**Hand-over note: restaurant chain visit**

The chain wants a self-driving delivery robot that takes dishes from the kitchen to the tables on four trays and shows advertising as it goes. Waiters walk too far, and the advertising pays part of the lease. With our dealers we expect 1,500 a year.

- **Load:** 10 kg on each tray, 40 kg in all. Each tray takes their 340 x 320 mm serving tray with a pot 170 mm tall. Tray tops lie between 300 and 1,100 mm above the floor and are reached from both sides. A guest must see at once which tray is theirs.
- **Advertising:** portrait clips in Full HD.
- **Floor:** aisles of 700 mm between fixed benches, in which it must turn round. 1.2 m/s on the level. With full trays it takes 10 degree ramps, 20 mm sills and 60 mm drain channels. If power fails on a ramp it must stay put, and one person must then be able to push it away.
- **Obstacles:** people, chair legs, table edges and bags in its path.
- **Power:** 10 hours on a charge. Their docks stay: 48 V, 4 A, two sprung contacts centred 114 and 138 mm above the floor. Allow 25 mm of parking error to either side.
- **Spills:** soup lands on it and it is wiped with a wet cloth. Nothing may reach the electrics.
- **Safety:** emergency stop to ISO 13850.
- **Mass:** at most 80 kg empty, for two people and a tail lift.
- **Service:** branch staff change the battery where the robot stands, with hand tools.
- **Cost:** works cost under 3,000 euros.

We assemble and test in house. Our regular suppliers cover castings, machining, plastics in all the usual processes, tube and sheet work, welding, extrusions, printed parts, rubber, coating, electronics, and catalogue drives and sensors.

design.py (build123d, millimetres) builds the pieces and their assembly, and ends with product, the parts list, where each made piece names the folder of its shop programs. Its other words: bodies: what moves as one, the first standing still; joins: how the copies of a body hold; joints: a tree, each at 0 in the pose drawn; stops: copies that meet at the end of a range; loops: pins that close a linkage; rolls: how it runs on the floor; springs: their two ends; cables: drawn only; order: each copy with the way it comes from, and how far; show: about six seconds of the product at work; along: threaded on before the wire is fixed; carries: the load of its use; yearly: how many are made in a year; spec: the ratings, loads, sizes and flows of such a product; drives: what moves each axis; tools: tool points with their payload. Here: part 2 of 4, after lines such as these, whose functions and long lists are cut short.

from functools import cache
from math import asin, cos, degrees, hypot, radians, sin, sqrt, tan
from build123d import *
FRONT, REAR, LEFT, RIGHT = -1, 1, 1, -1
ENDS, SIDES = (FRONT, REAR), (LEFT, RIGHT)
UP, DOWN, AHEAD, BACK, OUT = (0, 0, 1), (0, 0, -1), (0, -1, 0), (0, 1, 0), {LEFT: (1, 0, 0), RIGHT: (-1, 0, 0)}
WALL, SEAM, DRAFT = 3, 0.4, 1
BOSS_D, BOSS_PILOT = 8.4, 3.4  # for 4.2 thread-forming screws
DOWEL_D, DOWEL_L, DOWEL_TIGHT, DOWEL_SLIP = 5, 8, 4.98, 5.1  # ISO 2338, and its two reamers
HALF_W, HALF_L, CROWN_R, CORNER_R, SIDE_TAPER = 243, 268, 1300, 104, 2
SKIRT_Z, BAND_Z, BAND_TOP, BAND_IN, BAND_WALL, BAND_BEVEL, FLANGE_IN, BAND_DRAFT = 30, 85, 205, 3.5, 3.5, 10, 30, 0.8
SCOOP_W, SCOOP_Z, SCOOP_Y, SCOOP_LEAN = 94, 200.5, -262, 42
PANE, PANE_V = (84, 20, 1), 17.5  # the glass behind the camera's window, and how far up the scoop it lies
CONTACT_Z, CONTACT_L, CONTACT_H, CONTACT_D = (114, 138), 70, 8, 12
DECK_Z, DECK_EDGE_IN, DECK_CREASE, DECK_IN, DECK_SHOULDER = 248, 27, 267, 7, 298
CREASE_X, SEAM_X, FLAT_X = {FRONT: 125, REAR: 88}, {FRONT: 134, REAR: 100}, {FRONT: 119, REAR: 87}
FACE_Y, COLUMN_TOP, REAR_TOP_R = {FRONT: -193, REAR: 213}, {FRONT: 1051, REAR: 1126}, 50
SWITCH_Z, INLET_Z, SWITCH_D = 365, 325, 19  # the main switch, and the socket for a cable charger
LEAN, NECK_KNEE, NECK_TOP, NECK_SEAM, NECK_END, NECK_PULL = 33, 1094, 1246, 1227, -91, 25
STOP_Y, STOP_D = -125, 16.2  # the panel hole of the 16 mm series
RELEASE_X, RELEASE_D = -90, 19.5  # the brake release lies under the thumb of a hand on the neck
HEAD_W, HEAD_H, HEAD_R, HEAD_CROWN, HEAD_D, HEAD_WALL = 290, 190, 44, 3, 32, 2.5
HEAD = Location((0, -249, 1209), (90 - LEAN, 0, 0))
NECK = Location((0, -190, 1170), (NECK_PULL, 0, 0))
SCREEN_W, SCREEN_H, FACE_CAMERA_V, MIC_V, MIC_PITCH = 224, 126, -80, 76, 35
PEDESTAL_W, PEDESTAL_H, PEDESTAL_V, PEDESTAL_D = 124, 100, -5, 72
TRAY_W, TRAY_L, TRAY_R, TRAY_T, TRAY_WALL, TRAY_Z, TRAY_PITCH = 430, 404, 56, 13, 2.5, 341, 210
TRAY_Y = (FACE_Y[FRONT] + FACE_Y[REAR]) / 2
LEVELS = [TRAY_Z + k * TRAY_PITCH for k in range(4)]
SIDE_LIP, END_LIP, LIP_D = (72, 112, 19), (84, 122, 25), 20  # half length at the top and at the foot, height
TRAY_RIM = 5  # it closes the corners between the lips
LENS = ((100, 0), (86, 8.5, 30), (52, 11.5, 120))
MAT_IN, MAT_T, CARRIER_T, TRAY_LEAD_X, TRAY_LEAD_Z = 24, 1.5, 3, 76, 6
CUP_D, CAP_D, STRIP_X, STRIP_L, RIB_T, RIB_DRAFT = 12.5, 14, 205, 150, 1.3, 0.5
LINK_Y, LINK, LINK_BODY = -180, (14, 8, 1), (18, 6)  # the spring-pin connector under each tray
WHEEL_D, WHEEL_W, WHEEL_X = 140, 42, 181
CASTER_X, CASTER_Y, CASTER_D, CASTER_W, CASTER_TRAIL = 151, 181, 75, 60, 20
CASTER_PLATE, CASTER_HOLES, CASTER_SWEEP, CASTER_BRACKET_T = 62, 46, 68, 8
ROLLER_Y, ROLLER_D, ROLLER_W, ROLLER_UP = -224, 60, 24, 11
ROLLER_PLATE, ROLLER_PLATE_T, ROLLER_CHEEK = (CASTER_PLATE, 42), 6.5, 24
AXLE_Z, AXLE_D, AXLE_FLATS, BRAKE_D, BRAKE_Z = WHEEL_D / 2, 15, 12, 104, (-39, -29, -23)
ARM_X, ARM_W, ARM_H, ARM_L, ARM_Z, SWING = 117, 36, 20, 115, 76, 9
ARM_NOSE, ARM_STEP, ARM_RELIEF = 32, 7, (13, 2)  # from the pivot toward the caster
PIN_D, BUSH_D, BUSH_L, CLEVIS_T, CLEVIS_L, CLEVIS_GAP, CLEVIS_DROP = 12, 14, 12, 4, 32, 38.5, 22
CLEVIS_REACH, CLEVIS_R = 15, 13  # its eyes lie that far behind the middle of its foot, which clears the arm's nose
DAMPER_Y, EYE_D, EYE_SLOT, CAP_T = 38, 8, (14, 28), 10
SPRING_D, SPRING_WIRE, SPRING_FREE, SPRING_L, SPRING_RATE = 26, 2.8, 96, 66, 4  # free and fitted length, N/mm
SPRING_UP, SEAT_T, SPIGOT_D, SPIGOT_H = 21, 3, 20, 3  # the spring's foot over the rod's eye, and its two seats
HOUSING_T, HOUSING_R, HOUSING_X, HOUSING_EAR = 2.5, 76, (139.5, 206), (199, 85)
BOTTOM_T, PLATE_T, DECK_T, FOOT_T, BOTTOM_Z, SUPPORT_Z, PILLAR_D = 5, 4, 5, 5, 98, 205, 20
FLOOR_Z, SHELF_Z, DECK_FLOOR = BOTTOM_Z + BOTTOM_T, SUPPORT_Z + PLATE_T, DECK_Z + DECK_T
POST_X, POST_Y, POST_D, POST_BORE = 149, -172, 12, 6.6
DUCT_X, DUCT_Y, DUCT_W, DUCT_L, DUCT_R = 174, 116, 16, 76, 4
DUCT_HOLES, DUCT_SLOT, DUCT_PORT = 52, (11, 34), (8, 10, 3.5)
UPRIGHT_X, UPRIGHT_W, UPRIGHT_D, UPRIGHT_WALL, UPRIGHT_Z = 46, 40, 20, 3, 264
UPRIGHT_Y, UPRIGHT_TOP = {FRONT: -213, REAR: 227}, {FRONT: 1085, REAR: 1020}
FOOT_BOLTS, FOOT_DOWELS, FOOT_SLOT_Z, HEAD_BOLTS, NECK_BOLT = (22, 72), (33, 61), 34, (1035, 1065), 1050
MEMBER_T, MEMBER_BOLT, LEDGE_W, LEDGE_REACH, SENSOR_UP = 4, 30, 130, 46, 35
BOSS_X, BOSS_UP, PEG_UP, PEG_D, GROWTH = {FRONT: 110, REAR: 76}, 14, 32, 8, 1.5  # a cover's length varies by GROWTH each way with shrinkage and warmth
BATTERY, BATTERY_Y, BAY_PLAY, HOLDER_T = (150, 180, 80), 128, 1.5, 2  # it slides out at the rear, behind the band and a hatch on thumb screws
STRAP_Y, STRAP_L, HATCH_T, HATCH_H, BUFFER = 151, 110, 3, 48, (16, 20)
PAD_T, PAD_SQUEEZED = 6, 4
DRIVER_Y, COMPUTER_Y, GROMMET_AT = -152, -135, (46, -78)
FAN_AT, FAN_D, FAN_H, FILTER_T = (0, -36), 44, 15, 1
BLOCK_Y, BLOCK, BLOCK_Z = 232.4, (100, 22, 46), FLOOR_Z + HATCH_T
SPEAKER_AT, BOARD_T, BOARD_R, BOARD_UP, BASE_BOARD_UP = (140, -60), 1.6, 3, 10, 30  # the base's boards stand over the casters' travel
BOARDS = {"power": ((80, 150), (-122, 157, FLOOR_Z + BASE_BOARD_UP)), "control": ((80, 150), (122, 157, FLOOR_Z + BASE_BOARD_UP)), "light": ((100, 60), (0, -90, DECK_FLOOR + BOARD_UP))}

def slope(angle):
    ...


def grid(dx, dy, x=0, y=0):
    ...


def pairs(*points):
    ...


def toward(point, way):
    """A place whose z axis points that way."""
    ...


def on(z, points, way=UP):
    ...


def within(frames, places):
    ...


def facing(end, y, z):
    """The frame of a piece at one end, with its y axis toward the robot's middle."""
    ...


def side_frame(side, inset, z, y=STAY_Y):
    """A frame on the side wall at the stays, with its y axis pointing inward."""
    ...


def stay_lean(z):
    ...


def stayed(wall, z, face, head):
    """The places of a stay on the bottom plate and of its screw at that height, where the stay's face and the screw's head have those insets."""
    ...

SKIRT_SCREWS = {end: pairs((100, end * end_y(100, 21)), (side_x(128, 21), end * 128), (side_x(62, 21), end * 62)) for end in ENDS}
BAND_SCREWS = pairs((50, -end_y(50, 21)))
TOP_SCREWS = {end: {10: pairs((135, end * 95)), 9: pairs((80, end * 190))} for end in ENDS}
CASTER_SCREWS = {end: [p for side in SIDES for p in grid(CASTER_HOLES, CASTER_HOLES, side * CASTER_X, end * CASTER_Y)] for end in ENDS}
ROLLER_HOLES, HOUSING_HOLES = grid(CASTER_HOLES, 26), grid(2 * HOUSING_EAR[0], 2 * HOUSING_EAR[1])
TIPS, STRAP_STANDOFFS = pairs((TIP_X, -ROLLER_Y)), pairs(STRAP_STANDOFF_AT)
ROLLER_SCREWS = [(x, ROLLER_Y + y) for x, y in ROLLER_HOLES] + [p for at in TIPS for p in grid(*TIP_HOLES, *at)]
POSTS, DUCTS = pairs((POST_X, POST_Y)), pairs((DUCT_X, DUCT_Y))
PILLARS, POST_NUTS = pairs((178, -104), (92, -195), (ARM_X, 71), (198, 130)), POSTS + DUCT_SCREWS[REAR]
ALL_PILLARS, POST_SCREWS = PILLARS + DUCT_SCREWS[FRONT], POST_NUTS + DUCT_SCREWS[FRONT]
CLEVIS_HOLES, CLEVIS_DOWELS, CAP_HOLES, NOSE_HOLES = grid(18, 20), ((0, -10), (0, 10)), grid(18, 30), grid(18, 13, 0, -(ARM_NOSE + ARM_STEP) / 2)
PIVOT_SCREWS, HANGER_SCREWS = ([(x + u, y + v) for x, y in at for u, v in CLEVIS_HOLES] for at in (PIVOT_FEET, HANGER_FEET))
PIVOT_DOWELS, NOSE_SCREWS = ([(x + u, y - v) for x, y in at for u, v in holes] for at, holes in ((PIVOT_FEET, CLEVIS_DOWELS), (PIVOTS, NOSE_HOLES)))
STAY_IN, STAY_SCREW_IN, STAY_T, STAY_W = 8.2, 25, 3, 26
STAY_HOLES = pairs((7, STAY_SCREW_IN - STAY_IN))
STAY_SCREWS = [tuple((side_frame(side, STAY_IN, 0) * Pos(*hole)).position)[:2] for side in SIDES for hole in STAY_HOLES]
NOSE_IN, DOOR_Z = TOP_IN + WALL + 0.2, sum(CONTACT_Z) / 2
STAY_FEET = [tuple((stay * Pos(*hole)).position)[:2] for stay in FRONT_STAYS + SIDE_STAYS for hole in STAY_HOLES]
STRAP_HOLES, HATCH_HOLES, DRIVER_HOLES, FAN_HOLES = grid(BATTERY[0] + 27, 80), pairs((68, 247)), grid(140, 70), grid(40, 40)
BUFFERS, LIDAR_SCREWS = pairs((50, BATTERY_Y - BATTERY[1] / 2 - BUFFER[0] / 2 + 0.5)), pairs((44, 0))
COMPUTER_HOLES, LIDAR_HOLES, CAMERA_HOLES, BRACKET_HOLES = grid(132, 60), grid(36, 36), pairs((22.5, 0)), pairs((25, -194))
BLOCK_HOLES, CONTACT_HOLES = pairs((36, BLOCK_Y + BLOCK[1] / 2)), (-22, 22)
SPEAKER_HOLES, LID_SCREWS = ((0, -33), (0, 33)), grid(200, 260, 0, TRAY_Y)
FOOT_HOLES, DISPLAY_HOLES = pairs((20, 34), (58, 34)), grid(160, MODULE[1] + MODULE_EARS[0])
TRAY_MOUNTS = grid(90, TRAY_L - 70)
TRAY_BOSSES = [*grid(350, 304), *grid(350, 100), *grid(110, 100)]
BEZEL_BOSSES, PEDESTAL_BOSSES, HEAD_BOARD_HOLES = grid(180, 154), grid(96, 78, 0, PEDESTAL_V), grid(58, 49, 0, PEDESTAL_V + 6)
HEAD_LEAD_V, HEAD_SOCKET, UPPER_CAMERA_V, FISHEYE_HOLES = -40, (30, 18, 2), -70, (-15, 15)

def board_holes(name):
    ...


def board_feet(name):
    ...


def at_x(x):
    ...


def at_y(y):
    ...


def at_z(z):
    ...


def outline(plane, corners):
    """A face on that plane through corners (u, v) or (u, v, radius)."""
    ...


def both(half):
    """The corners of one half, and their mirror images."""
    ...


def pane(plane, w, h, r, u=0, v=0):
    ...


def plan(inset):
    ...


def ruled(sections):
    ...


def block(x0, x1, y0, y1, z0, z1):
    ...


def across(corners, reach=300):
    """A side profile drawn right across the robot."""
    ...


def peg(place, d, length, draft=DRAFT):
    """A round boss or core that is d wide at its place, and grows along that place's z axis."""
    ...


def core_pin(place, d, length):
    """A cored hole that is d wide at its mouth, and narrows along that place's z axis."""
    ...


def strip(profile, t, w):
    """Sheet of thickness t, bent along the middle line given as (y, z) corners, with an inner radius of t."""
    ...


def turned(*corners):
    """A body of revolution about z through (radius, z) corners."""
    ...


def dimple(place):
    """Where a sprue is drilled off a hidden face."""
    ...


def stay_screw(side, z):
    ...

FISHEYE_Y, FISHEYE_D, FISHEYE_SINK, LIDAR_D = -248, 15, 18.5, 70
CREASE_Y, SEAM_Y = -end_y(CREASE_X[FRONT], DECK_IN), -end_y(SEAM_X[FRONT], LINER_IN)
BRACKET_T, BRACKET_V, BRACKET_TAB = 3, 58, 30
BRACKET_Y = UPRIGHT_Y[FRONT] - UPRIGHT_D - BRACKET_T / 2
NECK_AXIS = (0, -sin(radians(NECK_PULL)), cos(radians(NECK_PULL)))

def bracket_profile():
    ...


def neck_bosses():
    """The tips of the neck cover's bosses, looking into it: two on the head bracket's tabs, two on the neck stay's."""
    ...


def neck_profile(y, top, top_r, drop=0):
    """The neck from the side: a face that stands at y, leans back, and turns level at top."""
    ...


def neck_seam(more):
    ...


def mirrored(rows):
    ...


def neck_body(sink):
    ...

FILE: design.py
def make_neck_cover(drilled=True):
    with BuildPart() as shell:
        add(neck_body(0))
        add(neck_body(WALL).cut(*[peg(place, BOSS_D, 45, 0.5) for place in neck_bosses()]), mode=Mode.SUBTRACT)
        add([across([*neck_seam(-SEAM / 2), (0, 1000), (SEAM_Y, 1000)]).cut(*[peg(place, BOSS_D, 45, 0.5) for place in neck_bosses()]), block(-200, 200, -300, 0, 1000, COLUMN_TOP[FRONT] + SEAM / 2)], mode=Mode.SUBTRACT)
        add([core_pin(place, BOSS_PILOT, deep) for place, deep in zip(neck_bosses(), (17.5, 17.5, 24.5, 24.5))], mode=Mode.SUBTRACT)
        window = pane(Plane(HEAD * Pos(0, 0, -PEDESTAL_D)), PEDESTAL_W + 6, PEDESTAL_H + 12, 12, 0, PEDESTAL_V - 4)
        add(Solid.extrude(window, Vector(NECK_AXIS) * 20), mode=Mode.SUBTRACT)
        if drilled:
            with Locations((0, STOP_Y, NECK_TOP)):
                Hole(STOP_D / 2, 6)
            with Locations((RELEASE_X, STOP_Y, NECK_TOP)):
                Hole(RELEASE_D / 2, 6)
    with BuildPart() as cover:
        add(NECK.inverse() * shell.solid())
    return cover.part


def lining_body(sink):
    face, x = FACE_Y[FRONT], SEAM_X[FRONT]
    rows = [(FLAT_X[FRONT] - sink / 2, face - sink, 1208 + sink, 18 + sink, 18), (x - 2 - sink, face - (x - FLAT_X[FRONT]) - sink / 2, 1212 + 0.7 * sink, 20 + sink, 2), (x + 0.2 - sink, SEAM_Y - 6, NECK_SEAM + 5, 34, 0)]
    end = NECK_END + 0.5 - sink
    return ruled([outline(at_x(x), [*neck_profile(y, top, r, drop), (end - (NECK_SEAM - top) * 0.25, top), (end + 4, NECK_SEAM + 16), (-260, NECK_SEAM + 16), (-260, 1031)]) for x, y, top, r, drop in mirrored(rows)])


def lining_cups():
    return [place * Pos(0, 0, -BRACKET_T) * Rot(180, 0, 0) for place in neck_bosses()]


def make_neck_lining():
    cups = [peg(place, 14.4, 50) for place in lining_cups()]
    with BuildPart() as shell:
        add(lining_body(0))
        add(lining_body(WALL).cut(*cups), mode=Mode.SUBTRACT)
        add([across([*neck_seam(SEAM / 2), (0, 1300), (-300, 1300), (-300, 1031)]).cut(*cups), block(-200, 200, -300, 0, 1000, COLUMN_TOP[FRONT] + SEAM / 2)], mode=Mode.SUBTRACT)
        add([peg(place * Pos(0, 0, WALL), 10, 60) for place in lining_cups()], mode=Mode.SUBTRACT)
        add([peg(place, 5.2, WALL, 0) for place in lining_cups()], mode=Mode.SUBTRACT)
    with BuildPart() as lining:
        add(NECK.inverse() * shell.solid())
    return lining.part


# Head: x across, y up the face, z out of it

BEZEL_T, BEZEL_BOSS_D, HEAD_BOARD_UP = 3, 26, 6


def head_outline(inset, z):
    w, h = HEAD_W / 2 - HEAD_CROWN - inset, HEAD_H / 2 - HEAD_CROWN - inset
    with BuildSketch() as sketch:
        with BuildLine():
            for s in (1, -1):
                ThreePointArc((s * w, -s * h), (s * (w + HEAD_CROWN), 0), (s * w, s * h))
                ThreePointArc((s * w, s * h), (0, s * (h + HEAD_CROWN)), (-s * w, s * h))
        make_face()
        fillet(sketch.vertices(), HEAD_R - inset)
    return Pos(0, 0, z) * sketch.face()


def head_body(sink):
    rows = ((sink, -BEZEL_T + sink), (sink + 1, -HEAD_D + 7 + 0.2 * sink), (0.85 * sink + 3, -HEAD_D + 2.5 + 0.6 * sink), (0.4 * sink + 8, -HEAD_D + sink))
    pedestal = [pane(at_z(z), PEDESTAL_W + more - 2 * sink, PEDESTAL_H + more - 2 * sink, 10 + more / 2 - sink, 0, PEDESTAL_V) for z, more in ((-PEDESTAL_D + sink, 0), (-HEAD_D + 4, 2.5))]
    return ruled([head_outline(*row) for row in rows]) + ruled(pedestal)


def make_head_shell():
    floor = -PEDESTAL_D + HEAD_WALL
    with BuildPart() as shell:
        add(head_body(0))
        add(head_body(HEAD_WALL), mode=Mode.SUBTRACT)
        add([peg(place, BOSS_D, 15) for place in on(floor + 14, PEDESTAL_BOSSES, DOWN)])
        add([peg(place, 5, HEAD_BOARD_UP + 1) for place in on(floor + HEAD_BOARD_UP, HEAD_BOARD_HOLES, DOWN)])
        add([peg(place, 12, HEAD_D - BEZEL_BOSS_D - 1) for place in on(-BEZEL_BOSS_D, BEZEL_BOSSES, DOWN)])
        add([core_pin(place, BOSS_PILOT, 14 + HEAD_WALL) for place in on(-PEDESTAL_D, PEDESTAL_BOSSES)], mode=Mode.SUBTRACT)
        with Locations(*on(floor + HEAD_BOARD_UP, HEAD_BOARD_HOLES)):
            Hole(0.85, HEAD_BOARD_UP)
        with Locations(*on(-HEAD_D, BEZEL_BOSSES, DOWN)):
            CounterBoreHole(1.7, 3.8, HEAD_D - BEZEL_BOSS_D - HEAD_WALL, 8)
        add(Solid.extrude(pane(at_z(-PEDESTAL_D), *HEAD_SOCKET, 0, HEAD_LEAD_V), (0, 0, HEAD_WALL)), mode=Mode.SUBTRACT)
        for d, points in ((3.4, [(x, UPPER_CAMERA_V) for x, _ in CAMERA_HOLES]), (11, [(0, UPPER_CAMERA_V)])):
            with Locations(*on(-HEAD_D, points, DOWN)):
                Hole(d / 2, HEAD_WALL)
    return shell.part


def make_bezel():
    with BuildPart() as bezel:
        add(ruled([head_outline(inset, z) for inset, z in ((0.6, -BEZEL_T), (0.64, -1.5), (2.2, 0))]))
        add(ruled([pane(at_z(z), SCREEN_W + more, SCREEN_H + more, 1 + more / 2) for z, more in ((-BEZEL_T - 0.1, 0), (-2, 0.1), (0.1, 4))]), mode=Mode.SUBTRACT)
        add([peg(place, 6, BEZEL_BOSS_D - 2, 0.5) for place in on(-BEZEL_BOSS_D, BEZEL_BOSSES)])
        add([core_pin(place, 2.5, BEZEL_BOSS_D - BEZEL_T - 1) for place in on(-BEZEL_BOSS_D, BEZEL_BOSSES)], mode=Mode.SUBTRACT)
        with Locations((0, FACE_CAMERA_V, 0)):
            CounterSinkHole(3, 4.5, BEZEL_T, 90)
        with Locations((0, MIC_V, 0)), GridLocations(MIC_PITCH, 1, 4, 1):
            Hole(1, BEZEL_T)
    return bezel.part


# Trays


def lip(size, reach, sink):
    """A raised lip on the edge that lies at y = reach, ramping down toward the middle."""
    top, foot, high = size
    low = TRAY_T - 1.5 - sink
    face = outline(at_y(reach + 5), both([(foot + 6 - sink / 3, 6), (foot + 6 - sink / 3, low), (top - sink / 4, high - sink, 50 - sink)]))
    ramp = [(reach + 5, 5), (reach + 5, high + 1), (reach - 6 + 0.3 * sink - 1, high + 1), (reach - 6 + 0.3 * sink, high - sink), (reach - LIP_D + 0.5 * sink, low), (reach - LIP_D + 0.5 * sink, 5)]
    return Solid.extrude(face, (0, -40, 0)) & across(ramp)


def tray_body(sink):
    with BuildPart() as body:
        add(block(-300, 300, -300, 300, -sink, TRAY_T - sink))
        add([Rot(0, 0, angle) * lip(*(END_LIP, TRAY_L / 2) if angle % 180 == 0 else (SIDE_LIP, TRAY_W / 2), sink) for angle in (0, 90, 180, 270)])
        if not sink:  # the rim stands solid on the outer wall
            add(block(-300, 300, -300, 300, TRAY_T - 1, TRAY_T + TRAY_RIM) - ruled([pane(at_z(z), TRAY_W - 2 * inset, TRAY_L - 2 * inset, TRAY_R - inset) for z, inset in ((TRAY_T - 2, 3), (TRAY_T + TRAY_RIM + 1, 2.5))]))
        add(ruled([pane(at_z(z), TRAY_W - 2 * inset, TRAY_L - 2 * inset, TRAY_R - inset) for z, inset in ((-3, sink - 0.1), (30, sink + 0.7))]), mode=Mode.INTERSECT)
        add(ruled([pane(at_z(z - sink), TRAY_W - 2 * inset, TRAY_L - 2 * inset, TRAY_R - inset) for z, inset in ((TRAY_T - MAT_T, MAT_IN - sink / 2), (TRAY_T + 0.5, MAT_IN - 1 - sink / 2))]), mode=Mode.SUBTRACT)
    return body.part


def lens_body(x0, x1, more, draft=0):
    rows = ((x0, more, 0), (x1, more - draft, draft))
    return ruled([outline(at_x(x), both([(LENS[0][0] + 2 * grow, foot), *((y + grow / 2, z + grow, r) for y, z, r in LENS[1:])])) for x, grow, foot in rows])


TRAY_GATE = Pos(0, 0, TRAY_T - MAT_T)


def make_tray(drilled=True):
    """Each mounting screw stands in a tube of its own under a silicone cap, so that the top is closed."""
    ceiling = TRAY_T - MAT_T - TRAY_WALL
    with BuildPart() as tray:
        add(tray_body(0))
        add(tray_body(TRAY_WALL), mode=Mode.SUBTRACT)
        with BuildSketch(at_z(CARRIER_T)):  # ribs
            with Locations(*[(0, y) for y in (-130, -80, 0, 80, 130)]):
                Rectangle(TRAY_W - 70, 1.3)
            with Locations(*[(x, 0) for x in (-150, -100, 0, 100, 150)]):
                Rectangle(1.3, TRAY_L - 110)
        extrude(amount=ceiling - CARRIER_T + 0.5, taper=-DRAFT)
        with BuildSketch(at_z(CARRIER_T)):  # the ribs that carry the LED strips, facing the lenses
            with Locations(*pairs((STRIP_X - RIB_T / 2, 0))):
                Rectangle(RIB_T, STRIP_L)
        add(extrude(amount=SIDE_LIP[2], taper=-RIB_DRAFT, mode=Mode.PRIVATE).intersect(tray_body(TRAY_WALL / 2)))
        add([peg(place, d, ceiling - CARRIER_T + 0.5) for d, points in ((6.4, TRAY_BOSSES), (CUP_D + 3.2, TRAY_MOUNTS)) for place in on(CARRIER_T, points)])
        with Locations(*on(CARRIER_T, TRAY_BOSSES, DOWN)):
            Hole(1.15, 7)
        add([peg(place, CUP_D, TRAY_T) for place in on(CARRIER_T, TRAY_MOUNTS)], mode=Mode.SUBTRACT)
        with Locations(*on(TRAY_T - MAT_T, TRAY_MOUNTS)):
            Hole(CAP_D / 2, 1)
        add([lens_body(side * (TRAY_W / 2 - 4), side * (TRAY_W / 2 + 1), 0) for side in SIDES], mode=Mode.SUBTRACT)
        if drilled:
            add(dimple(TRAY_GATE), mode=Mode.SUBTRACT)
    return tray.part


LENS_BACK = TRAY_W / 2 - TRAY_WALL - 1.8


def make_tray_lens():
    with BuildPart() as lens:
        add(lens_body(LENS_BACK, LENS_BACK + 1.4, 1.5, 0.04))
        add(Pos(0, 0, 0.1) * lens_body(LENS_BACK + 1, TRAY_W / 2 - 0.1, -0.2, 0.08))
    return lens.part


def make_carrier():
    inset = TRAY_WALL + 0.6
    with BuildPart() as carrier:
        with BuildSketch():
            RectangleRounded(TRAY_W - 2 * inset, TRAY_L - 2 * inset, TRAY_R - inset)
            with Locations(*pairs((LENS_BACK + 9.7, 0))):
                RectangleRounded(20, 2 * LENS[0][0] + 10, 1, mode=Mode.SUBTRACT)
            with Locations(*TRAY_MOUNTS):
                SlotOverall(6, 5.5, 90, mode=Mode.SUBTRACT)
            with Locations((0, LINK_Y)):
                RectangleRounded(*LINK, mode=Mode.SUBTRACT)
        extrude(amount=CARRIER_T)
        with Locations(*TRAY_BOSSES):
            Hole(1.7)
    return carrier.part


MAT = (TRAY_W - 2 * MAT_IN - 1, TRAY_L - 2 * MAT_IN - 1, TRAY_R - MAT_IN)


def make_mat():
    with BuildPart() as mat:
        with BuildSketch():
            RectangleRounded(*MAT)
        extrude(amount=MAT_T)
    return mat.part


# Chassis and frame. A hole of 3, 4, 5 or 6 in sheet is tapped.

WHEEL_BAY = ((94, -54, 6), (154, -54, 6), (154, -74.5, 6), (206, -74.5, 3), (206, 74.5, 3), (154, 74.5, 6), (154, 54, 6), (94, 54, 6))
CASTER_BAY = ((96, 116.5, 3), (96, 152, 6), (115, 171, 6), (115, 218, 8), (188, 218, 8), (188, 145, 10), (140, 116.5, 6))
GROMMET_D, SUPPORT_FRONT, CLINCH_D = 22, -208, 8.75  # the motors' plugs pass the bare hole


def shifted(points, x, y):
    return [(u + x, v + y) for u, v in points]


def make_bottom_plate():
    """Carries each rocker's clevis at the edge of a caster bay."""
    covers = [*SKIRT_SCREWS[FRONT], *SKIRT_SCREWS[REAR], *BAND_SCREWS, *STAY_FEET, *HATCH_HOLES]
    tapped = {3: [*board_feet("power"), *board_feet("control")], 4: [*covers, *shifted(STRAP_HOLES, 0, STRAP_Y), *shifted(DRIVER_HOLES, 0, DRIVER_Y), *shifted(FAN_HOLES, *FAN_AT), *HOUSING_HOLES, *BUFFERS], 5: ROLLER_SCREWS}
    clear = {4.5: STAY_SCREWS, DOWEL_SLIP: PIVOT_DOWELS, 5.5: PIVOT_SCREWS, 6.6: [*ALL_PILLARS, *CASTER_SCREWS[FRONT]], 8.5: BLOCK_HOLES, GROMMET_D: pairs(GROMMET_AT), FAN_D: [FAN_AT]}
    with BuildPart() as plate:
        with BuildSketch():
            add(plan(12))
            add([outline(Plane.XY, [(side * x, y, r) for x, y, r in bay]) for bay in (WHEEL_BAY, CASTER_BAY) for side in SIDES], mode=Mode.SUBTRACT)
        extrude(amount=BOTTOM_T)
        for d, points in (*tapped.items(), *clear.items()):
            with Locations(*points):
                Hole(d / 2)
    return plate.part


def make_support_plate():
    holes = {3: [*(p for end in ENDS for row in TOP_SCREWS[end].values() for p in row), *shifted(COMPUTER_HOLES, 0, COMPUTER_Y)], 4: BRACKET_HOLES + LIDAR_SCREWS + STRAP_STANDOFFS,
             5.5: HANGER_SCREWS, 6.6: ALL_PILLARS, CLINCH_D: POST_NUTS, LIDAR_D + 0.5: [(0, 0)]}
    with BuildPart() as plate:
        with BuildSketch():
            add(plan(22))
            with Locations((0, SUPPORT_FRONT)):
                Rectangle(2 * HALF_W, 100, align=(Align.CENTER, Align.MAX), mode=Mode.SUBTRACT)
            with Locations(*DUCTS):
                SlotOverall(DUCT_SLOT[1], DUCT_SLOT[0], 90, mode=Mode.SUBTRACT)
        extrude(amount=PLATE_T)
        for d, points in holes.items():
            with Locations(*points):
                Hole(d / 2)
    return plate.part


def make_lidar_plate():
    """Two screws let the lidar down into the base, and it leaves through the battery's bay."""
    with BuildPart() as plate:
        with BuildSketch():
            RectangleRounded(104, 56, 6)
        extrude(amount=HOLDER_T)
        for d, points in ((3.4, LIDAR_HOLES), (4.5, LIDAR_SCREWS), (16, [(0, 0)])):
            with Locations(*points):
                Hole(d / 2)
    return plate.part


def housing_body(more):
    """Round the tyre and its brake at the top of their travel."""
    x0, x1 = HOUSING_X[0] - more, HOUSING_X[1] + more
    drum = peg(toward((x0 - 1, 0, AXLE_Z + ARM_L * sin(radians(SWING)) - FLOOR_Z), OUT[LEFT]), 2 * (HOUSING_R + more), x1 - x0 + 2, 0)
    return drum & Solid.extrude(outline(at_y(-100), [(x0, 0), (x1, 0), (x1 - 80 * slope(DRAFT), 80), (x0 + 80 * slope(DRAFT), 80)]), (0, 200, 0))


def make_wheel_housing():
    x, y = HOUSING_EAR
    with BuildPart() as housing:
        add(housing_body(HOUSING_T))
        with BuildSketch():
            with Locations((x, 0)):
                RectangleRounded(16, 2 * y + 14, 5)
        extrude(amount=HOUSING_T)
        add(housing_body(0), mode=Mode.SUBTRACT)
        with Locations(*on(HOUSING_T, [(x, end * y) for end in ENDS])):
            Hole(2.25, HOUSING_T)
    return housing.part


FEET = [facing(end, UPRIGHT_Y[end], DECK_FLOOR) for end in ENDS]
DECK_PORT, FOOT_PORT, GUARD_T = (*DUCT_SLOT, 4), (44, 22, 5), 1.5  # the openings inside the cables' edge guards
SPEAKERS = pairs(SPEAKER_AT)
SPEAKER_SCREWS = [p for at in SPEAKERS for p in shifted(SPEAKER_HOLES, *at)]


def lined(port, t=GUARD_T):
    w, l, r = port
    return w + 2 * t, l + 2 * t, r + t


def make_deck_plate():
    with BuildPart() as plate:
        with BuildSketch():
            add(plan(DECK_EDGE_IN + 2.7))
            with Locations(*DUCTS):
                RectangleRounded(*lined(DECK_PORT), mode=Mode.SUBTRACT)
            with Locations(*SPEAKERS), GridLocations(10, 1, 3, 1):
                SlotOverall(34, 5, 90, mode=Mode.SUBTRACT)
        extrude(amount=DECK_T)
        for d, points in ((3, [*board_feet("light"), *SPEAKER_SCREWS]), (4, LID_SCREWS), (5, [tuple((foot * Pos(*p)).position)[:2] for foot in FEET for p in FOOT_HOLES]), (6.6, POST_SCREWS)):
            with Locations(*points):
                Hole(d / 2)
    return plate.part


def tapped_hole(d, pitch, thread, drilled):
    """A blind thread with the drill's end under it, from z = 0 down."""
    r = (d - pitch) / 2
    return turned((0, 0), (d / 2, 0), (d / 2, -thread), (r, -thread), (r, -drilled), (0, -drilled - r / slope(59)))


PILLAR_L, PILLAR_THREAD, POST_L, CHAMFER = SUPPORT_Z - FLOOR_Z, (6, 1, 16, 20), DECK_Z - SHELF_Z, 0.5

def make_pillar():
    with BuildPart() as pillar:
        Cylinder(PILLAR_D / 2, PILLAR_L, align=(Align.CENTER, Align.CENTER, Align.MIN))
        chamfer(pillar.edges().filter_by(GeomType.CIRCLE), CHAMFER)
        with Locations((0, 0, PILLAR_L), Rot(180, 0, 0)):
            add(tapped_hole(*PILLAR_THREAD), mode=Mode.SUBTRACT)
    return pillar.part


def make_post():
    with BuildPart() as post:
        Cylinder(POST_D / 2, POST_L, align=(Align.CENTER, Align.CENTER, Align.MIN))
        chamfer(post.edges().filter_by(GeomType.CIRCLE), CHAMFER)
        Hole(POST_BORE / 2)
    return post.part


def make_duct_post():
    """The wide rear post, through which the cables cross the lidar's gap."""
    with BuildPart() as post:
        with BuildSketch():
            RectangleRounded(DUCT_W, DUCT_L, DUCT_R)
            RectangleRounded(*DUCT_SLOT, DUCT_R - 1, mode=Mode.SUBTRACT)
            with GridLocations(1, DUCT_HOLES, 1, 2):
                RectangleRounded(*DUCT_PORT, mode=Mode.SUBTRACT)
        extrude(amount=POST_L)
    return post.part


def upright_holes(end):
    """Each screw bears on one wall, and reaches it through a hole for its head in the other: that hole's place, and both diameters."""
    rows = [*((DECK_FLOOR + z, -1, 5.5) for z in FOOT_BOLTS), *((z + MEMBER_BOLT, -1, 4.5) for z in LEVELS), *[*((z, 1, 5.5) for z in HEAD_BOLTS), (NECK_BOLT, -1, 4.5)] * (end == FRONT)]
    return [(toward((0, way * UPRIGHT_D / 2, z - UPRIGHT_Z), (0, way, 0)), d, round(d + 5.2)) for z, way, d in rows]


UPRIGHT_DOWELS = [toward((0, UPRIGHT_D / 2, DECK_FLOOR + z - UPRIGHT_Z), BACK) for z in FOOT_DOWELS]


def make_upright(end):
    with BuildPart() as upright:
        with BuildSketch():
            Rectangle(UPRIGHT_W, UPRIGHT_D)
            Rectangle(UPRIGHT_W - 2 * UPRIGHT_WALL, UPRIGHT_D - 2 * UPRIGHT_WALL, mode=Mode.SUBTRACT)
        extrude(amount=UPRIGHT_TOP[end] - UPRIGHT_Z)
        for place, d, access in upright_holes(end):
            with Locations(place):
                CounterBoreHole(d / 2, access / 2, UPRIGHT_D / 2, UPRIGHT_D)
        with Locations(*UPRIGHT_DOWELS):
            Hole(DOWEL_SLIP / 2, UPRIGHT_WALL)
    return upright.part


FOOT_PROFILE = [(48, FOOT_T / 2), (FOOT_T / 2, FOOT_T / 2), (FOOT_T / 2, 80)]
FOOT_PINS = [toward((side * UPRIGHT_X, FOOT_T, z), BACK) for side in SIDES for z in FOOT_DOWELS]


def make_foot():
    """Two dowels square each upright."""
    with BuildPart() as foot:
        add(strip(FOOT_PROFILE, FOOT_T, 140))
        with Locations(*on(FOOT_T, FOOT_HOLES)):
            Hole(2.75, FOOT_T)
        with Locations(*[toward((side * UPRIGHT_X, FOOT_T, z), BACK) for side in SIDES for z in FOOT_BOLTS]):
            Hole(2.5, FOOT_T)
        with Locations(*FOOT_PINS):
            Hole(DOWEL_TIGHT / 2, FOOT_T)
        with BuildSketch(at_y(FOOT_T)):
            with Locations((0, FOOT_SLOT_Z)):
                RectangleRounded(*lined(FOOT_PORT))
        extrude(amount=FOOT_T, mode=Mode.SUBTRACT)
    return foot.part


def member_profile(end):
    return [(abs(UPRIGHT_Y[end] - FACE_Y[end]) + LEDGE_REACH, -MEMBER_T / 2), (MEMBER_T / 2, -MEMBER_T / 2), (MEMBER_T / 2, 44)]


def make_cross_member(end):
    """Ties the two uprights, carries one end of a tray, and lies between the column's covers."""
    holes = {4: pairs((UPRIGHT_X, MEMBER_BOLT)), 4.2: pairs((8, SENSOR_UP)) * (end == FRONT)}
    with BuildPart() as member:
        add(strip(member_profile(end), MEMBER_T, 2 * BOSS_X[end] + 20))
        add([block(side * LEDGE_W / 2, side * 200, -1, 100, -5, 5) for side in SIDES], mode=Mode.SUBTRACT)
        fillet(member.edges().filter_by(Axis.Z).group_by(Axis.Y)[-1], 8)
        with Locations(*on(0, pairs((TRAY_MOUNTS[0][0], abs(UPRIGHT_Y[end] - TRAY_Y) - abs(TRAY_MOUNTS[0][1]))))):
            Hole(2, MEMBER_T)
        for d, points in holes.items():
            if points:
                with Locations(*[toward((x, MEMBER_T, z), BACK) for x, z in points]):
                    Hole(d / 2, MEMBER_T)
        with BuildSketch(at_y(MEMBER_T)):
            for d, z in ((4.5, BOSS_UP), (PEG_D + 0.4, PEG_UP)):
                with Locations(*pairs((BOSS_X[end], z))):
                    SlotCenterToCenter(2 * GROWTH, d, 90)
        extrude(amount=MEMBER_T, mode=Mode.SUBTRACT)
        if end == FRONT:
            with BuildSketch():
                with Locations((0, TRAY_Y + LINK_Y - UPRIGHT_Y[end])):
                    RectangleRounded(*LINK)
            extrude(amount=-MEMBER_T, mode=Mode.SUBTRACT)
    return member.part


def make_head_bracket():
    with BuildPart() as bracket:
        add(strip(bracket_profile(), BRACKET_T, 140))
        add(HEAD * block(-40, 40, BRACKET_V - 14, 120, -120, -60), mode=Mode.SUBTRACT)
        with Locations(*[toward((side * UPRIGHT_X, BRACKET_Y + BRACKET_T / 2, z), BACK) for side in SIDES for z in HEAD_BOLTS]):
            Hole(2.75, BRACKET_T)
        with Locations(*within([HEAD], on(-PEDESTAL_D, PEDESTAL_BOSSES)), *neck_bosses()[:2]):
            Hole(2.4, BRACKET_T)
        with Locations(*[toward((side * UPRIGHT_X, BRACKET_Y + BRACKET_T / 2, NECK_BOLT), BACK) for side in SIDES]):
            Hole(5, BRACKET_T)
        with BuildSketch(Plane(HEAD * Pos(0, HEAD_LEAD_V, -PEDESTAL_D))):
            RectangleRounded(50, 26, 6)
        extrude(amount=-BRACKET_T, mode=Mode.SUBTRACT)
    return bracket.part


def neck_stay_profile():
    _, y, z = (neck_bosses()[2] * Pos(0, 0, -BRACKET_T / 2)).position
    wall = UPRIGHT_Y[FRONT] + BRACKET_T / 2
    return [(wall, NECK_BOLT - 14), (wall, z - (y - wall) * slope(NECK_PULL)), (y + 9, z + 9 * slope(NECK_PULL))]


def make_neck_stay():
    """Carries the neck's two lower bosses, 115 from the upper ones; the cables pass between its arms."""
    with BuildPart() as stay:
        add(strip(neck_stay_profile(), BRACKET_T, 192))
        add(Solid.extrude(pane(at_y(UPRIGHT_Y[FRONT] - 1), 144, 200, 8, 0, NECK_BOLT + 120), (0, 40, 0)), mode=Mode.SUBTRACT)
        with Locations(*[toward((side * UPRIGHT_X, UPRIGHT_Y[FRONT], NECK_BOLT), AHEAD) for side in SIDES]):
            Hole(2, BRACKET_T)
        with Locations(*neck_bosses()[2:]):
            Hole(2.4, BRACKET_T)
    return stay.part


def stay_profile(z):
    way, start = (1, FLOOR_Z) if z > FLOOR_Z else (-1, BOTTOM_Z)
    high = z - start + way * 8
    return [(STAY_SCREW_IN - STAY_IN + 7, way * STAY_T / 2), (STAY_T / 2, way * STAY_T / 2), (STAY_T / 2 - max(high - STAY_T / 2, 0) * slope(BAND_DRAFT), high)]


def make_stay(z):
    """Holds the wall of a base cover by a level screw at that height."""
    high = z > FLOOR_Z
    screw = stayed(Pos(0, 0, -FLOOR_Z), z, -stay_lean(z), -STAY_T)[1] if high else side_frame(LEFT, STAY_IN, BOTTOM_Z).inverse() * stay_screw(LEFT, z)
    with BuildPart() as stay:
        add(strip(stay_profile(z), STAY_T, STAY_W))
        with Locations(*on(STAY_T * high, STAY_HOLES)):
            Hole(2.25, STAY_T)
        with Locations(screw):
            Hole(1.5, 12)
    return stay.part


CAMERA, CAMERA_BRACKET_T = (90, 25, 25), 2
SCOOP = Location((0, SCOOP_Y, SCOOP_Z), (SCOOP_LEAN, 0, 0))
PANE_DEPTH = WALL * (cos(radians(SCOOP_LEAN)) + 0.43 * sin(radians(SCOOP_LEAN))) + PANE[2]
LOWER_CAMERA = SCOOP * Pos(0, 14.8, -PANE_DEPTH - 0.5 - CAMERA[2])
UPPER_CAMERA = HEAD * Location((0, UPPER_CAMERA_V + CAMERA[2] / 2, -HEAD_D - CAMERA[1] / 2), (90, 0, 0))


def camera_bracket_profile():
    _, y, z = (LOWER_CAMERA * Pos(0, -11, -CAMERA_BRACKET_T / 2)).position
    level = SUPPORT_Z - CAMERA_BRACKET_T / 2
    return [(BRACKET_HOLES[0][1] + 10, level), (y + (level - z) / slope(SCOOP_LEAN), level), (y, z)]


def make_camera_bracket():
    with BuildPart() as bracket:
        add(strip(camera_bracket_profile(), CAMERA_BRACKET_T, 70))
        with Locations(*on(SUPPORT_Z, BRACKET_HOLES)):
            Hole(2.25, CAMERA_BRACKET_T)
        for d, points in ((3.4, CAMERA_HOLES), (11, [(0, 0)])):
            with Locations(*within([LOWER_CAMERA], on(0, points))):
                Hole(d / 2, CAMERA_BRACKET_T)
    return bracket.part


STRAP_X, STRAP_ROOF = BATTERY[0] / 2 + BAY_PLAY + HOLDER_T / 2, FLOOR_Z + BATTERY[2] + PAD_SQUEEZED
STRAP_PROFILE = both([(STRAP_X + 17.5, HOLDER_T / 2), (STRAP_X, HOLDER_T / 2), (STRAP_X, STRAP_ROOF - FLOOR_Z + HOLDER_T / 2)])
STRAP_STANDOFF = (4, SUPPORT_Z - STRAP_ROOF - HOLDER_T)
HATCH_Y = BATTERY_Y + BATTERY[1] / 2 + HATCH_T / 2
HATCH_PROFILE = [(BLOCK_Y + BLOCK[1] - 1, HATCH_T / 2), (HATCH_Y, HATCH_T / 2), (HATCH_Y, HATCH_H)]


def make_battery_hatch():
    """Holds the pack against its buffers, and carries the charging block, whose screw heads locate it in the bottom plate."""
    with BuildPart() as hatch:
        add(strip(HATCH_PROFILE, HATCH_T, BATTERY[0] + 4))
        with Locations(*on(HATCH_T, HATCH_HOLES + BLOCK_HOLES)):
            Hole(2.25, HATCH_T)
    return hatch.part


def make_battery_strap():
    """The tunnel that the pack slides into."""
    with BuildPart() as strap:
        add(strip(STRAP_PROFILE, HOLDER_T, STRAP_L))
        with Locations(*on(HOLDER_T, [(y, x) for x, y in STRAP_HOLES])):
            Hole(2.25, HOLDER_T)
    return strap.part


BLOCK_PILOT, BLOCK_THREAD, CONTACT_THREAD = (3.4, 18), (4, 0.7, 10, 13), (4, 0.7, 9.1, 10.2)


def make_charge_block():
    with BuildPart() as insulator:
        Box(*BLOCK, align=(Align.CENTER, Align.MIN, Align.MIN))
        with Locations(*[toward((x, 0, z - BLOCK_Z), AHEAD) for z in CONTACT_Z for x in CONTACT_HOLES]):
            Hole(2.25, BLOCK[1])
        with Locations(*on(0, shifted(BLOCK_HOLES, 0, -BLOCK_Y), DOWN)):
            add(tapped_hole(BLOCK_PILOT[0], 0, BLOCK_PILOT[1] - 1, BLOCK_PILOT[1]), mode=Mode.SUBTRACT)
        with Locations(toward((0, BLOCK[1], DOOR_Z - BLOCK_Z), BACK)):
            add(tapped_hole(*BLOCK_THREAD), mode=Mode.SUBTRACT)
    return insulator.part


def make_contact():
    with BuildPart() as contact:
        Box(CONTACT_L, CONTACT_D, CONTACT_H, align=(Align.CENTER, Align.MIN, Align.CENTER))
        with Locations(*[toward((x, 0, 0), AHEAD) for x in CONTACT_HOLES]):
            add(tapped_hole(*CONTACT_THREAD), mode=Mode.SUBTRACT)
    return contact.part


def make_board(name):
    with BuildPart() as board:
        with BuildSketch():
            RectangleRounded(*BOARDS[name][0], BOARD_R)
        extrude(amount=BOARD_T)
        with Locations(*board_holes(name)):
            Hole(1.6)
    return board.part


# Suspension

CLEVIS_PROFILE = both([((CLEVIS_GAP + CLEVIS_T) / 2, -CLEVIS_DROP - CLEVIS_R), ((CLEVIS_GAP + CLEVIS_T) / 2, -CLEVIS_T / 2)])
CLEVIS_W, HANGER_Z = CLEVIS_GAP + 2 * CLEVIS_T, SUPPORT_Z - CLEVIS_DROP
ARM_TAIL, EYE_AT, EYE_R, GROOVE_W, CAP_THREAD = ARM_L + 23, ARM_L - DAMPER_Y, 4.5, AXLE_D + 0.2, (6, 1, 12, 15)
GROOVE_TOP, CAP_Z = AXLE_Z + AXLE_FLATS / 2 - ARM_Z, AXLE_Z - AXLE_FLATS / 2 - CAP_T
NOSE_TOP, NOSE_THREAD = BOTTOM_Z - ARM_Z, (6, 1, 10, 12.5)
CASTER_BRACKET = ((99, 121.5, 4), (99, 149, 6), (119, 169, 6), (119, 213, 7), (183, 213, 7), (183, 149, 7), (135, 130, 4), (135, 121.5, 4))
CASTER_BRACKET_HOLES = NOSE_SCREWS[:4] + CASTER_SCREWS[REAR][:4]
PIN_PLAY, PIN_HEAD, PIN_LEAD, PIN_END = 0.05, 3, 1, 3
PIN_SIZES = {"Pivot pin": (PIN_D, 16, CLEVIS_W + 0.6, 9, 1.1), "Eye pin": (EYE_D, 12, ARM_W + 0.4, 6, 0.7)}  # shank, head, grip; groove and thickness of its DIN 6799 clip
STROKE, SPRING_Z = EYE_AT * sin(radians(SWING)), ARM_Z + SPRING_UP


def make_clevis():
    """Carries the arm's pivot under the bottom plate, and the damper's top under the support plate."""
    end, tip, bend, low = CLEVIS_L / 2, CLEVIS_REACH + CLEVIS_R, -2 * CLEVIS_T, -CLEVIS_DROP - CLEVIS_R
    cheek = [(-end, 0), (end, 0), (end, bend - 1.5, 2), (tip, bend - 8, 8), (tip, low, CLEVIS_R), (-end, low, 14)]
    with BuildPart() as clevis:
        add(strip(CLEVIS_PROFILE, CLEVIS_T, 2 * tip))
        extrude(outline(Plane.XZ, cheek), CLEVIS_W, both=True, mode=Mode.INTERSECT)
        for d, points in ((5, CLEVIS_HOLES), (DOWEL_TIGHT, CLEVIS_DOWELS)):
            with Locations(*[(y, x) for x, y in points]):
                Hole(d / 2, CLEVIS_T)
        with Locations(toward((CLEVIS_REACH, CLEVIS_W / 2, -CLEVIS_DROP), BACK)):
            Hole(PIN_D / 2, CLEVIS_W)
    return clevis.part


def make_swing_arm():
    with BuildPart() as arm:
        with BuildSketch(Plane.YZ):
            relief, chin = ARM_RELIEF
            Polygon((ARM_TAIL, -ARM_H / 2), (ARM_TAIL, ARM_H / 2), (-ARM_STEP, ARM_H / 2), (-ARM_STEP, NOSE_TOP), (-ARM_NOSE, NOSE_TOP), (-ARM_NOSE, chin), (-relief, chin), (-relief, -ARM_H / 2), align=None)
        extrude(amount=ARM_W / 2, both=True)
        with Locations((0, ARM_L, GROOVE_TOP)):
            Box(ARM_W, GROOVE_W, ARM_H, align=(Align.CENTER, Align.CENTER, Align.MAX), mode=Mode.SUBTRACT)
        with BuildSketch():
            with Locations((0, EYE_AT)):
                RectangleRounded(*EYE_SLOT, EYE_R)
        extrude(amount=ARM_H, both=True, mode=Mode.SUBTRACT)
        for d, y in ((BUSH_D, 0), (EYE_D, EYE_AT)):
            with Locations(*[toward((side * ARM_W / 2, y, 0), (side, 0, 0)) for side in SIDES]):
                CounterSinkHole(d / 2, d / 2 + CHAMFER, ARM_W, 90)
        with Locations(*on(-ARM_H / 2, shifted(CAP_HOLES, 0, ARM_L), DOWN)):
            add(tapped_hole(*CAP_THREAD), mode=Mode.SUBTRACT)
        with Locations(*on(NOSE_TOP, NOSE_HOLES)):
            add(tapped_hole(*NOSE_THREAD), mode=Mode.SUBTRACT)
    return arm.part


def make_caster_bracket():
    """Reaches from the arm's nose over the rear caster; turned over, it serves the right side."""
    with BuildPart() as bracket:
        with BuildSketch():
            add(outline(Plane.XY, CASTER_BRACKET))
        extrude(amount=CASTER_BRACKET_T)
        with Locations(*CASTER_BRACKET_HOLES):
            Hole(3.3)
    return bracket.part


def make_axle_cap():
    with BuildPart() as cap:
        with BuildSketch():
            RectangleRounded(ARM_W, 48, 4)
        extrude(amount=CAP_T)
        with Locations(*CAP_HOLES):
            Hole(3.3)
    return cap.part


def pin_sizes(name):
    """Shank, head, length, and the groove's diameter, place and width."""
    d, head, grip, groove, clip = PIN_SIZES[name]
    return d - PIN_PLAY, head, round(grip + clip + PIN_END), groove, grip, round(clip + 0.1, 1)


def make_pin(name):
    shank, head, length, groove, at, wide = pin_sizes(name)
    r = shank / 2
    with BuildPart() as pin:
        with BuildSketch(Plane.XZ):
            Polygon((0, PIN_HEAD), (head / 2, PIN_HEAD), (head / 2, 0), (r, 0), (r, -at), (groove / 2, -at), (groove / 2, -at - wide), (r, -at - wide), (r, PIN_LEAD - length), (r - PIN_LEAD, -length), (0, -length), align=None)
        revolve(axis=Axis.Z)
    return pin.part



GRIP = 0.02  # a plug is that much tight on each side
HEADS = {"ISO7380": {3: (5.7, 1.65), 4: (7.6, 2.2), 5: (9.5, 2.75), 6: (10.5, 3.3)}, "ISO4762": {4: (7, 4), 6: (10, 6)}, "ISO7045": {3: (5.6, 2.4)}, "ISO10642": {3: (6.7, 1.85), 4: (8.96, 2.48)},
         "TAPPING": {2.2: (4.2, 1.8), 2.9: (5.5, 2.4), 4.2: (8, 3.5)}}


@cache
def make_screw(name):
    kind, size = name.split()
    d, length = map(float, size.lstrip("M").split("x"))
    head, high = HEADS[kind][d]
    top = [(head / 2, 0), (head / 2, 0.25 * high), (0.42 * head, 0.65 * high), (0.22 * head, high), (0, high)]
    if kind == "ISO4762":
        top = [(head / 2, 0), (head / 2, 0.9 * high), (0.45 * head, high), (0, high)]
    tip = [(0, -length), (0.1 * d, -length), (d / 2, 0.8 * d - length)] if kind == "TAPPING" else [(0, -length), (0.4 * d, -length), (d / 2, 0.1 * d - length)]
    sunk = kind == "ISO10642"
    with BuildPart() as screw:
        add(turned(*tip, *([(d / 2, -high), (head / 2, 0), (0, 0)] if sunk else [(d / 2, 0), *top])))
        with BuildSketch(at_z(0 if sunk else high)):
            if kind in ("TAPPING", "ISO7045"):
                with PolarLocations(0, 2, angular_range=180):
                    Rectangle(0.8 * d, 0.2 * d)
            else:
                RegularPolygon(0.33 * d, 6, major_radius=False)
        extrude(amount=-0.6 * high, mode=Mode.SUBTRACT)
    return screw.part


@cache
def make_standoff(d, length, stud=PLATE_T, depth=None):
    with BuildPart() as standoff:
        with BuildSketch():
            RegularPolygon(0.85 * d, 6, major_radius=False)
        extrude(amount=length)
        Cylinder(d / 2, stud, align=(Align.CENTER, Align.CENTER, Align.MAX))
        with Locations((0, 0, length)):
            Hole(d / 2, depth or 2 * d)
    return standoff.part


@cache
def make_round(*corners):
    with BuildPart() as part:
        with BuildSketch(Plane.XZ):
            Polygon(*corners, align=None)
        revolve(axis=Axis.Z)
    return part.part


def make_ring(bore, outside, z0, z1):
    return make_round((bore / 2, z0), (outside / 2, z0), (outside / 2, z1), (bore / 2, z1))


def plug_body(kind, z0, z1, grip=0):
    """One corner is cut off as the key."""
    w, h = (size / 2 + grip for size in PLUG_SIZES[kind])
    return Solid.extrude(outline(at_z(z0), [(-w, -h), (w, -h), (w, h - 1.5), (w - 1.5, h), (-w, h)]), (0, 0, z1 - z0))


def make_plug(kind):
    with BuildPart() as plug:
        add(plug_body(kind, -PLUG_IN, PLUG_OUT, GRIP))
        chamfer(plug.edges().group_by(Axis.Z)[0], 0.3)
    return plug.part


def make_case(size, radius=2, steps=(), through=(), tapped=(), d=3, deep=6, unit=None):
    """A unit that stands on z = 0: steps are further (width, length, height, radius) blocks on top; its holes go through the first block, or are tapped into it."""
    with BuildPart() as case:
        z = 0
        for w, l, h, r in ((*size, radius), *steps):
            with BuildSketch(at_z(z)):
                Circle(r) if 2 * r == w == l else RectangleRounded(w, l, r)
            extrude(amount=h)
            z += h
        for points, bore, depth in ((through, d + 0.4, size[2]), (tapped, d, deep)):
            if points:
                with Locations(*on(0, points, DOWN)):
                    Hole(bore / 2, depth)
        for kind, place in PORTS.get(unit, {}).values():
            add(place * plug_body(kind, -PLUG_IN, 1), mode=Mode.SUBTRACT)
    return case.part


def make_lock_nut(d):
    flats, hexagon, high = {4: (7, 3.2, 5), 5: (8, 4.7, 6.2)}[d]
    with BuildPart() as nut:
        with BuildSketch():
            RegularPolygon(flats / 2, 6, major_radius=False)
        extrude(amount=hexagon)
        add(turned((0, hexagon), (0.47 * flats, hexagon), (0.4 * flats, high), (0, high)))
        Hole(d / 2)
    return nut.part


def make_tube_plug():
    with BuildPart() as cap:
        with BuildSketch():
            RectangleRounded(UPRIGHT_W, UPRIGHT_D, 1)
        extrude(amount=2)
        with BuildSketch():
            Rectangle(UPRIGHT_W - 2 * (UPRIGHT_WALL - GRIP), UPRIGHT_D - 2 * (UPRIGHT_WALL - GRIP))
        extrude(amount=-10)
        chamfer(cap.edges().group_by(Axis.Z)[0], 1)
    return cap.part


def make_edge_guard(port, sheet):
    """Its lip lies on the sheet; the rubber is drawn 0.2 into the hole's wall."""
    with BuildPart() as guard:
        for t, amount in ((GUARD_T + 1.7, GUARD_T), (GUARD_T + 0.2, -sheet)):
            with BuildSketch():
                RectangleRounded(*lined(port, t))
                RectangleRounded(*port, mode=Mode.SUBTRACT)
            extrude(amount=amount)
    return guard.part


def make_cable_clip():
    with BuildPart() as clip:
        with BuildSketch():
            with Locations((0, -8.5)):
                RectangleRounded(50, 17, 3)
                RectangleRounded(47, 14, 1.5, mode=Mode.SUBTRACT)
            with Locations((15, -17)):
                Rectangle(2, 6, mode=Mode.SUBTRACT)
        extrude(amount=12)
    return clip.part


def make_clip(pin, outside):
    *_, groove, thick = PIN_SIZES[pin]
    with BuildPart() as clip:
        with BuildSketch():
            Circle(outside / 2)
            Circle(groove / 2, mode=Mode.SUBTRACT)
            Polygon(*[(groove * u, groove * v) for v, u in both([(0.4, 0), (0.42, 0.3), (0.65, 1.1)])], align=None, mode=Mode.SUBTRACT)
        extrude(amount=thick)
    return clip.part


HUB_RIM, HUB_SIDE, HUB_BEARINGS = 60, WHEEL_W / 2, (-20, 7)
AXLE_END = ARM_X - ARM_W / 2 - 2 - WHEEL_X


def make_hub_axle():
    with BuildPart() as axle:
        add(turned((4, AXLE_END), (AXLE_D / 2, AXLE_END), (AXLE_D / 2, -11), (10, -11), (10, -5), (34, -5), (34, 0), (10, 0), (10, 7), (AXLE_D / 2, 7), (AXLE_D / 2, 16), (0, 16), (0, -8), (4, -8)))
        add([block(-10, 10, s * AXLE_FLATS / 2, s * 10, AXLE_END, AXLE_END + ARM_W + 4) for s in SIDES], mode=Mode.SUBTRACT)
    return axle.part


def make_hub_stator():
    with BuildPart() as stator:
        with BuildSketch(at_z(-13)):
            Circle(51.5)
            Circle(34, mode=Mode.SUBTRACT)
            with PolarLocations(47, 27):
                Rectangle(14, 2.5, mode=Mode.SUBTRACT)
        extrude(amount=24)
    return stator.part


def make_hub_rotor():
    return make_round((0, HUB_SIDE), (63, HUB_SIDE), (63, 19), (HUB_RIM, 19), (HUB_RIM, -19), (56, -19), (56, 17), (20, 17), (20, 7), (16, 7), (16, 16), (13.5, 16), (13.5, 18), (0, 18))


def make_hub_lid():
    return make_round((7.7, -22), (20, -22), (21, -HUB_SIDE), (63, -HUB_SIDE), (63, -19), (56, -19), (56, -17), (20, -17), (20, -11), (16, -11), (16, -20), (13.5, -20), (13.5, -20.6), (7.7, -20.6))


def make_hub_brake():
    back, face, rim = BRAKE_Z
    return make_round((AXLE_D / 2, back), (BRAKE_D / 2, back), (BRAKE_D / 2, rim), (BRAKE_D / 2 - 3.5, rim), (BRAKE_D / 2 - 3.5, face), (AXLE_D / 2, face))


def make_brake_disc():
    face = BRAKE_Z[1] + 0.2
    return make_round((12, face), (BRAKE_D / 2 - 4.5, face), (BRAKE_D / 2 - 4.5, face + 3), (19, face + 3), (19, -22), (12, -22))


def make_tyre():
    with BuildPart() as tyre:
        with BuildSketch():
            add(outline(Plane.XY, [(r, z, *more) for z, r, *more in both([(19, HUB_RIM), (19, 63), (HUB_SIDE, 63), (HUB_SIDE, WHEEL_D / 2, 4)])]))
        revolve(axis=Axis.Y)
    with BuildPart() as upright:
        add(Rot(90, 0, 0) * tyre.solid())
    return upright.part


def spring_seat(z, way):
    """A collar that the spring bears on at that height, with a spigot that reaches that way into its end coil."""
    return turned(*[(d / 2, z + way * h) for d, h in ((0, -SEAT_T), (SPRING_D, -SEAT_T), (SPRING_D, 0), (SPIGOT_D, 0), (SPIGOT_D, SPIGOT_H), (0, SPIGOT_H))])


def make_damper_body():
    piston, seat = -45, SPRING_Z + SPRING_L - HANGER_Z
    with BuildPart() as body:
        add(turned((0, -7), (7, -7), (7, -17), (9, -19), (9, -68), (4.05, -68), (4.05, piston - 3 - STROKE), (7, piston - 3 - STROKE), (7, piston + 3 + STROKE), (0, piston + 3 + STROKE)))
        add(spring_seat(seat, -1))
        Cylinder(10, CLEVIS_GAP - 0.6, rotation=(0, 90, 0))
        Cylinder(PIN_D / 2, CLEVIS_GAP, rotation=(0, 90, 0), mode=Mode.SUBTRACT)
    return body.part


def make_damper_rod():
    piston, shoulder = HANGER_Z - 45 - ARM_Z, SPRING_UP - SEAT_T
    with BuildPart() as rod:
        add(turned((0, 5), (6, 5), (6, shoulder), (4, shoulder), (4, piston - 3), (6.95, piston - 3), (6.95, piston + 3), (0, piston + 3)))
        add(spring_seat(SPRING_UP, 1))
        Cylinder(8, EYE_SLOT[0] - 1, rotation=(0, 90, 0))
        Cylinder(EYE_D / 2, EYE_SLOT[0], rotation=(0, 90, 0), mode=Mode.SUBTRACT)
    return rod.part


def make_damper_spring():
    return make_ring(SPRING_D - 2 * SPRING_WIRE, SPRING_D, 0, SPRING_L)


def make_caster_plate():
    with BuildPart() as plate:
        with BuildSketch(at_z(BOTTOM_Z)):
            RectangleRounded(CASTER_PLATE, CASTER_PLATE, 6)
        extrude(amount=-6)
        add(turned((0, 92), (24, 92), (24, 86), (4, 86), (4, 76), (6.5, 76), (6.5, 73), (0, 73)))
        with Locations(*on(BOTTOM_Z, grid(CASTER_HOLES, CASTER_HOLES))):
            Hole(3, 6)
        with Locations((0, 0, BOTTOM_Z)):
            Hole(18, 4)
    return plate.part


def make_caster_fork():
    with BuildPart() as fork:
        add(turned((0, 85.97), (23, 85.97), (23, 79), (0, 79)))
        add(across([(-16, 80), (-14, 56, 20), (CASTER_TRAIL - 6, 22, 12), (CASTER_TRAIL + 22, 32, 12), (CASTER_TRAIL + 14, 70, 20), (20, 80)], 9))
        add(turned((0, 87), (4.05, 87), (4.05, 76.05), (6.6, 76.05), (6.6, 72.5), (0, 72.5)), mode=Mode.SUBTRACT)
        with Locations(toward((9, CASTER_TRAIL, CASTER_D / 2), (1, 0, 0))):
            Hole(5.03, 18)
    return fork.part


def make_caster_wheels():
    r, w = CASTER_D / 2, CASTER_W / 2
    with BuildPart() as wheels:
        add(turned(*[(radius, z, *more) for z, radius, *more in both([(w, 0), (w, r, 3), (9.5, r, 3), (9.5, 5)])]))
    return wheels.part


def make_roller_fork(up, plate, holes, cheek):
    top = BOTTOM_Z - up - ROLLER_D / 2
    with BuildPart() as fork:
        with BuildSketch(at_z(top)):
            RectangleRounded(*plate, 6)
        extrude(amount=-ROLLER_PLATE_T)
        add(across([(-cheek / 2, top - 1), (-9, -9, 8), (9, -9, 8), (cheek / 2, top - 1)], ROLLER_W / 2 + 4))
        add(block(-ROLLER_W / 2 - 0.5, ROLLER_W / 2 + 0.5, -20, 20, -20, top - ROLLER_PLATE_T), mode=Mode.SUBTRACT)
        Cylinder(4, ROLLER_W + 10, rotation=(0, 90, 0))
        with Locations(*on(top, holes)):
            Hole(2.75, ROLLER_PLATE_T)
    return fork.part


def make_roller():
    with BuildPart() as roller:
        Cylinder(ROLLER_D / 2, ROLLER_W, rotation=(0, 90, 0))
        fillet(roller.edges().filter_by(GeomType.CIRCLE), 4)
        Cylinder(4.03, ROLLER_W, rotation=(0, 90, 0), mode=Mode.SUBTRACT)
    return roller.part


def make_depth_camera():
    with BuildPart() as camera:
        add(make_case(CAMERA, 8, tapped=CAMERA_HOLES, deep=5, unit="Depth camera-1"))
        add(PORTS["Depth camera-2"]["upper_camera"][1] * plug_body("Signal", -PLUG_IN, 1), mode=Mode.SUBTRACT)
        with Locations(*[toward((x, CAMERA[1] / 2, CAMERA[2] / 2), BACK) for x, _ in CAMERA_HOLES]):
            Hole(1.5, 5)
        with Locations(*on(CAMERA[2], [(-28, 0), (-8, 0), (12, 0), (28, 0)])):
            Hole(4, 0.6)
    return camera.part


def make_fan():
    with BuildPart() as fan:
        add(make_case((50, 50, FAN_H), 4, through=FAN_HOLES, d=4))
        with BuildSketch():
            Circle(23)
            Circle(10, mode=Mode.SUBTRACT)
            with PolarLocations(16, 7):
                Rectangle(16, 2, rotation=20, mode=Mode.SUBTRACT)
        extrude(amount=FAN_H, mode=Mode.SUBTRACT)
    return fan.part


def make_fan_filter():
    with BuildPart() as sieve:
        add(make_case((50, 50, FILTER_T), 4, through=FAN_HOLES, d=4))
        with BuildSketch():
            with GridLocations(3, 1, 13, 1):
                Rectangle(2.2, FAN_D)
            Circle(FAN_D / 2, mode=Mode.INTERSECT)
        extrude(amount=FILTER_T, mode=Mode.SUBTRACT)
    return sieve.part


def make_battery():
    with BuildPart() as pack:
        add(make_case(BATTERY, 5, unit="Battery-1"))
        with BuildSketch(at_z(BATTERY[2] - 22)):
            with Locations((0, BATTERY[1] / 2)):
                RectangleRounded(84, 44, 10)
                RectangleRounded(74, 34, 5, mode=Mode.SUBTRACT)
        extrude(amount=12)
    return pack.part


def make_tray_socket():
    """Its head snaps into the ledge, and its two sprung pins meet the tray's contact."""
    w, l, r = LINK
    with BuildPart() as socket:
        add(block(-LINK_BODY[0] / 2, LINK_BODY[0] / 2, UPRIGHT_Y[FRONT] + FOOT_T + 0.5 - TRAY_Y - LINK_Y, l / 2 + 2, -MEMBER_T - LINK_BODY[1], -MEMBER_T))
        with BuildSketch(at_z(-MEMBER_T)):
            RectangleRounded(w + 2 * GRIP, l + 2 * GRIP, r)
        extrude(amount=MEMBER_T - 0.3)
        add([peg(place, 2, 1.3, 0) for place in on(-0.3, pairs((3.5, 0)))])
    return socket.part


def make_panel_unit(opening, sheet, high, unit=None):
    """A connector whose nose snaps into that opening of a sheet, with its body behind."""
    w, l, r = opening
    return make_case((w + 2 * GRIP, l + 2 * GRIP, sheet), r, [(w + 4, l + 4, high, r)], unit=unit)


def make_switch():
    return make_round((0, 1.5), (7, 1.5), (7, 2), (10, 2), (11, 0), (SWITCH_D / 2, 0), (SWITCH_D / 2, -26), (0, -26))


def make_inlet():
    return make_round((0, -8), (7, -8), (7, 2), (10, 2), (11, 0), (SWITCH_D / 2, 0), (SWITCH_D / 2, -26), (0, -26))


def make_inlet_cap():
    return make_round((0, 3.5), (9, 3.5), (10, 2), (7.2, 2), (7.2, -2), (6.7, -3), (0, -3))

def make_thumb_screw():
    """DIN 464 M4."""
    return make_round((0, -8), (1.6, -8), (2, -7.6), (2, 0), (4, 0), (4, 6), (7.6, 6), (8, 6.4), (8, 9.1), (7.6, 9.5), (0, 9.5))
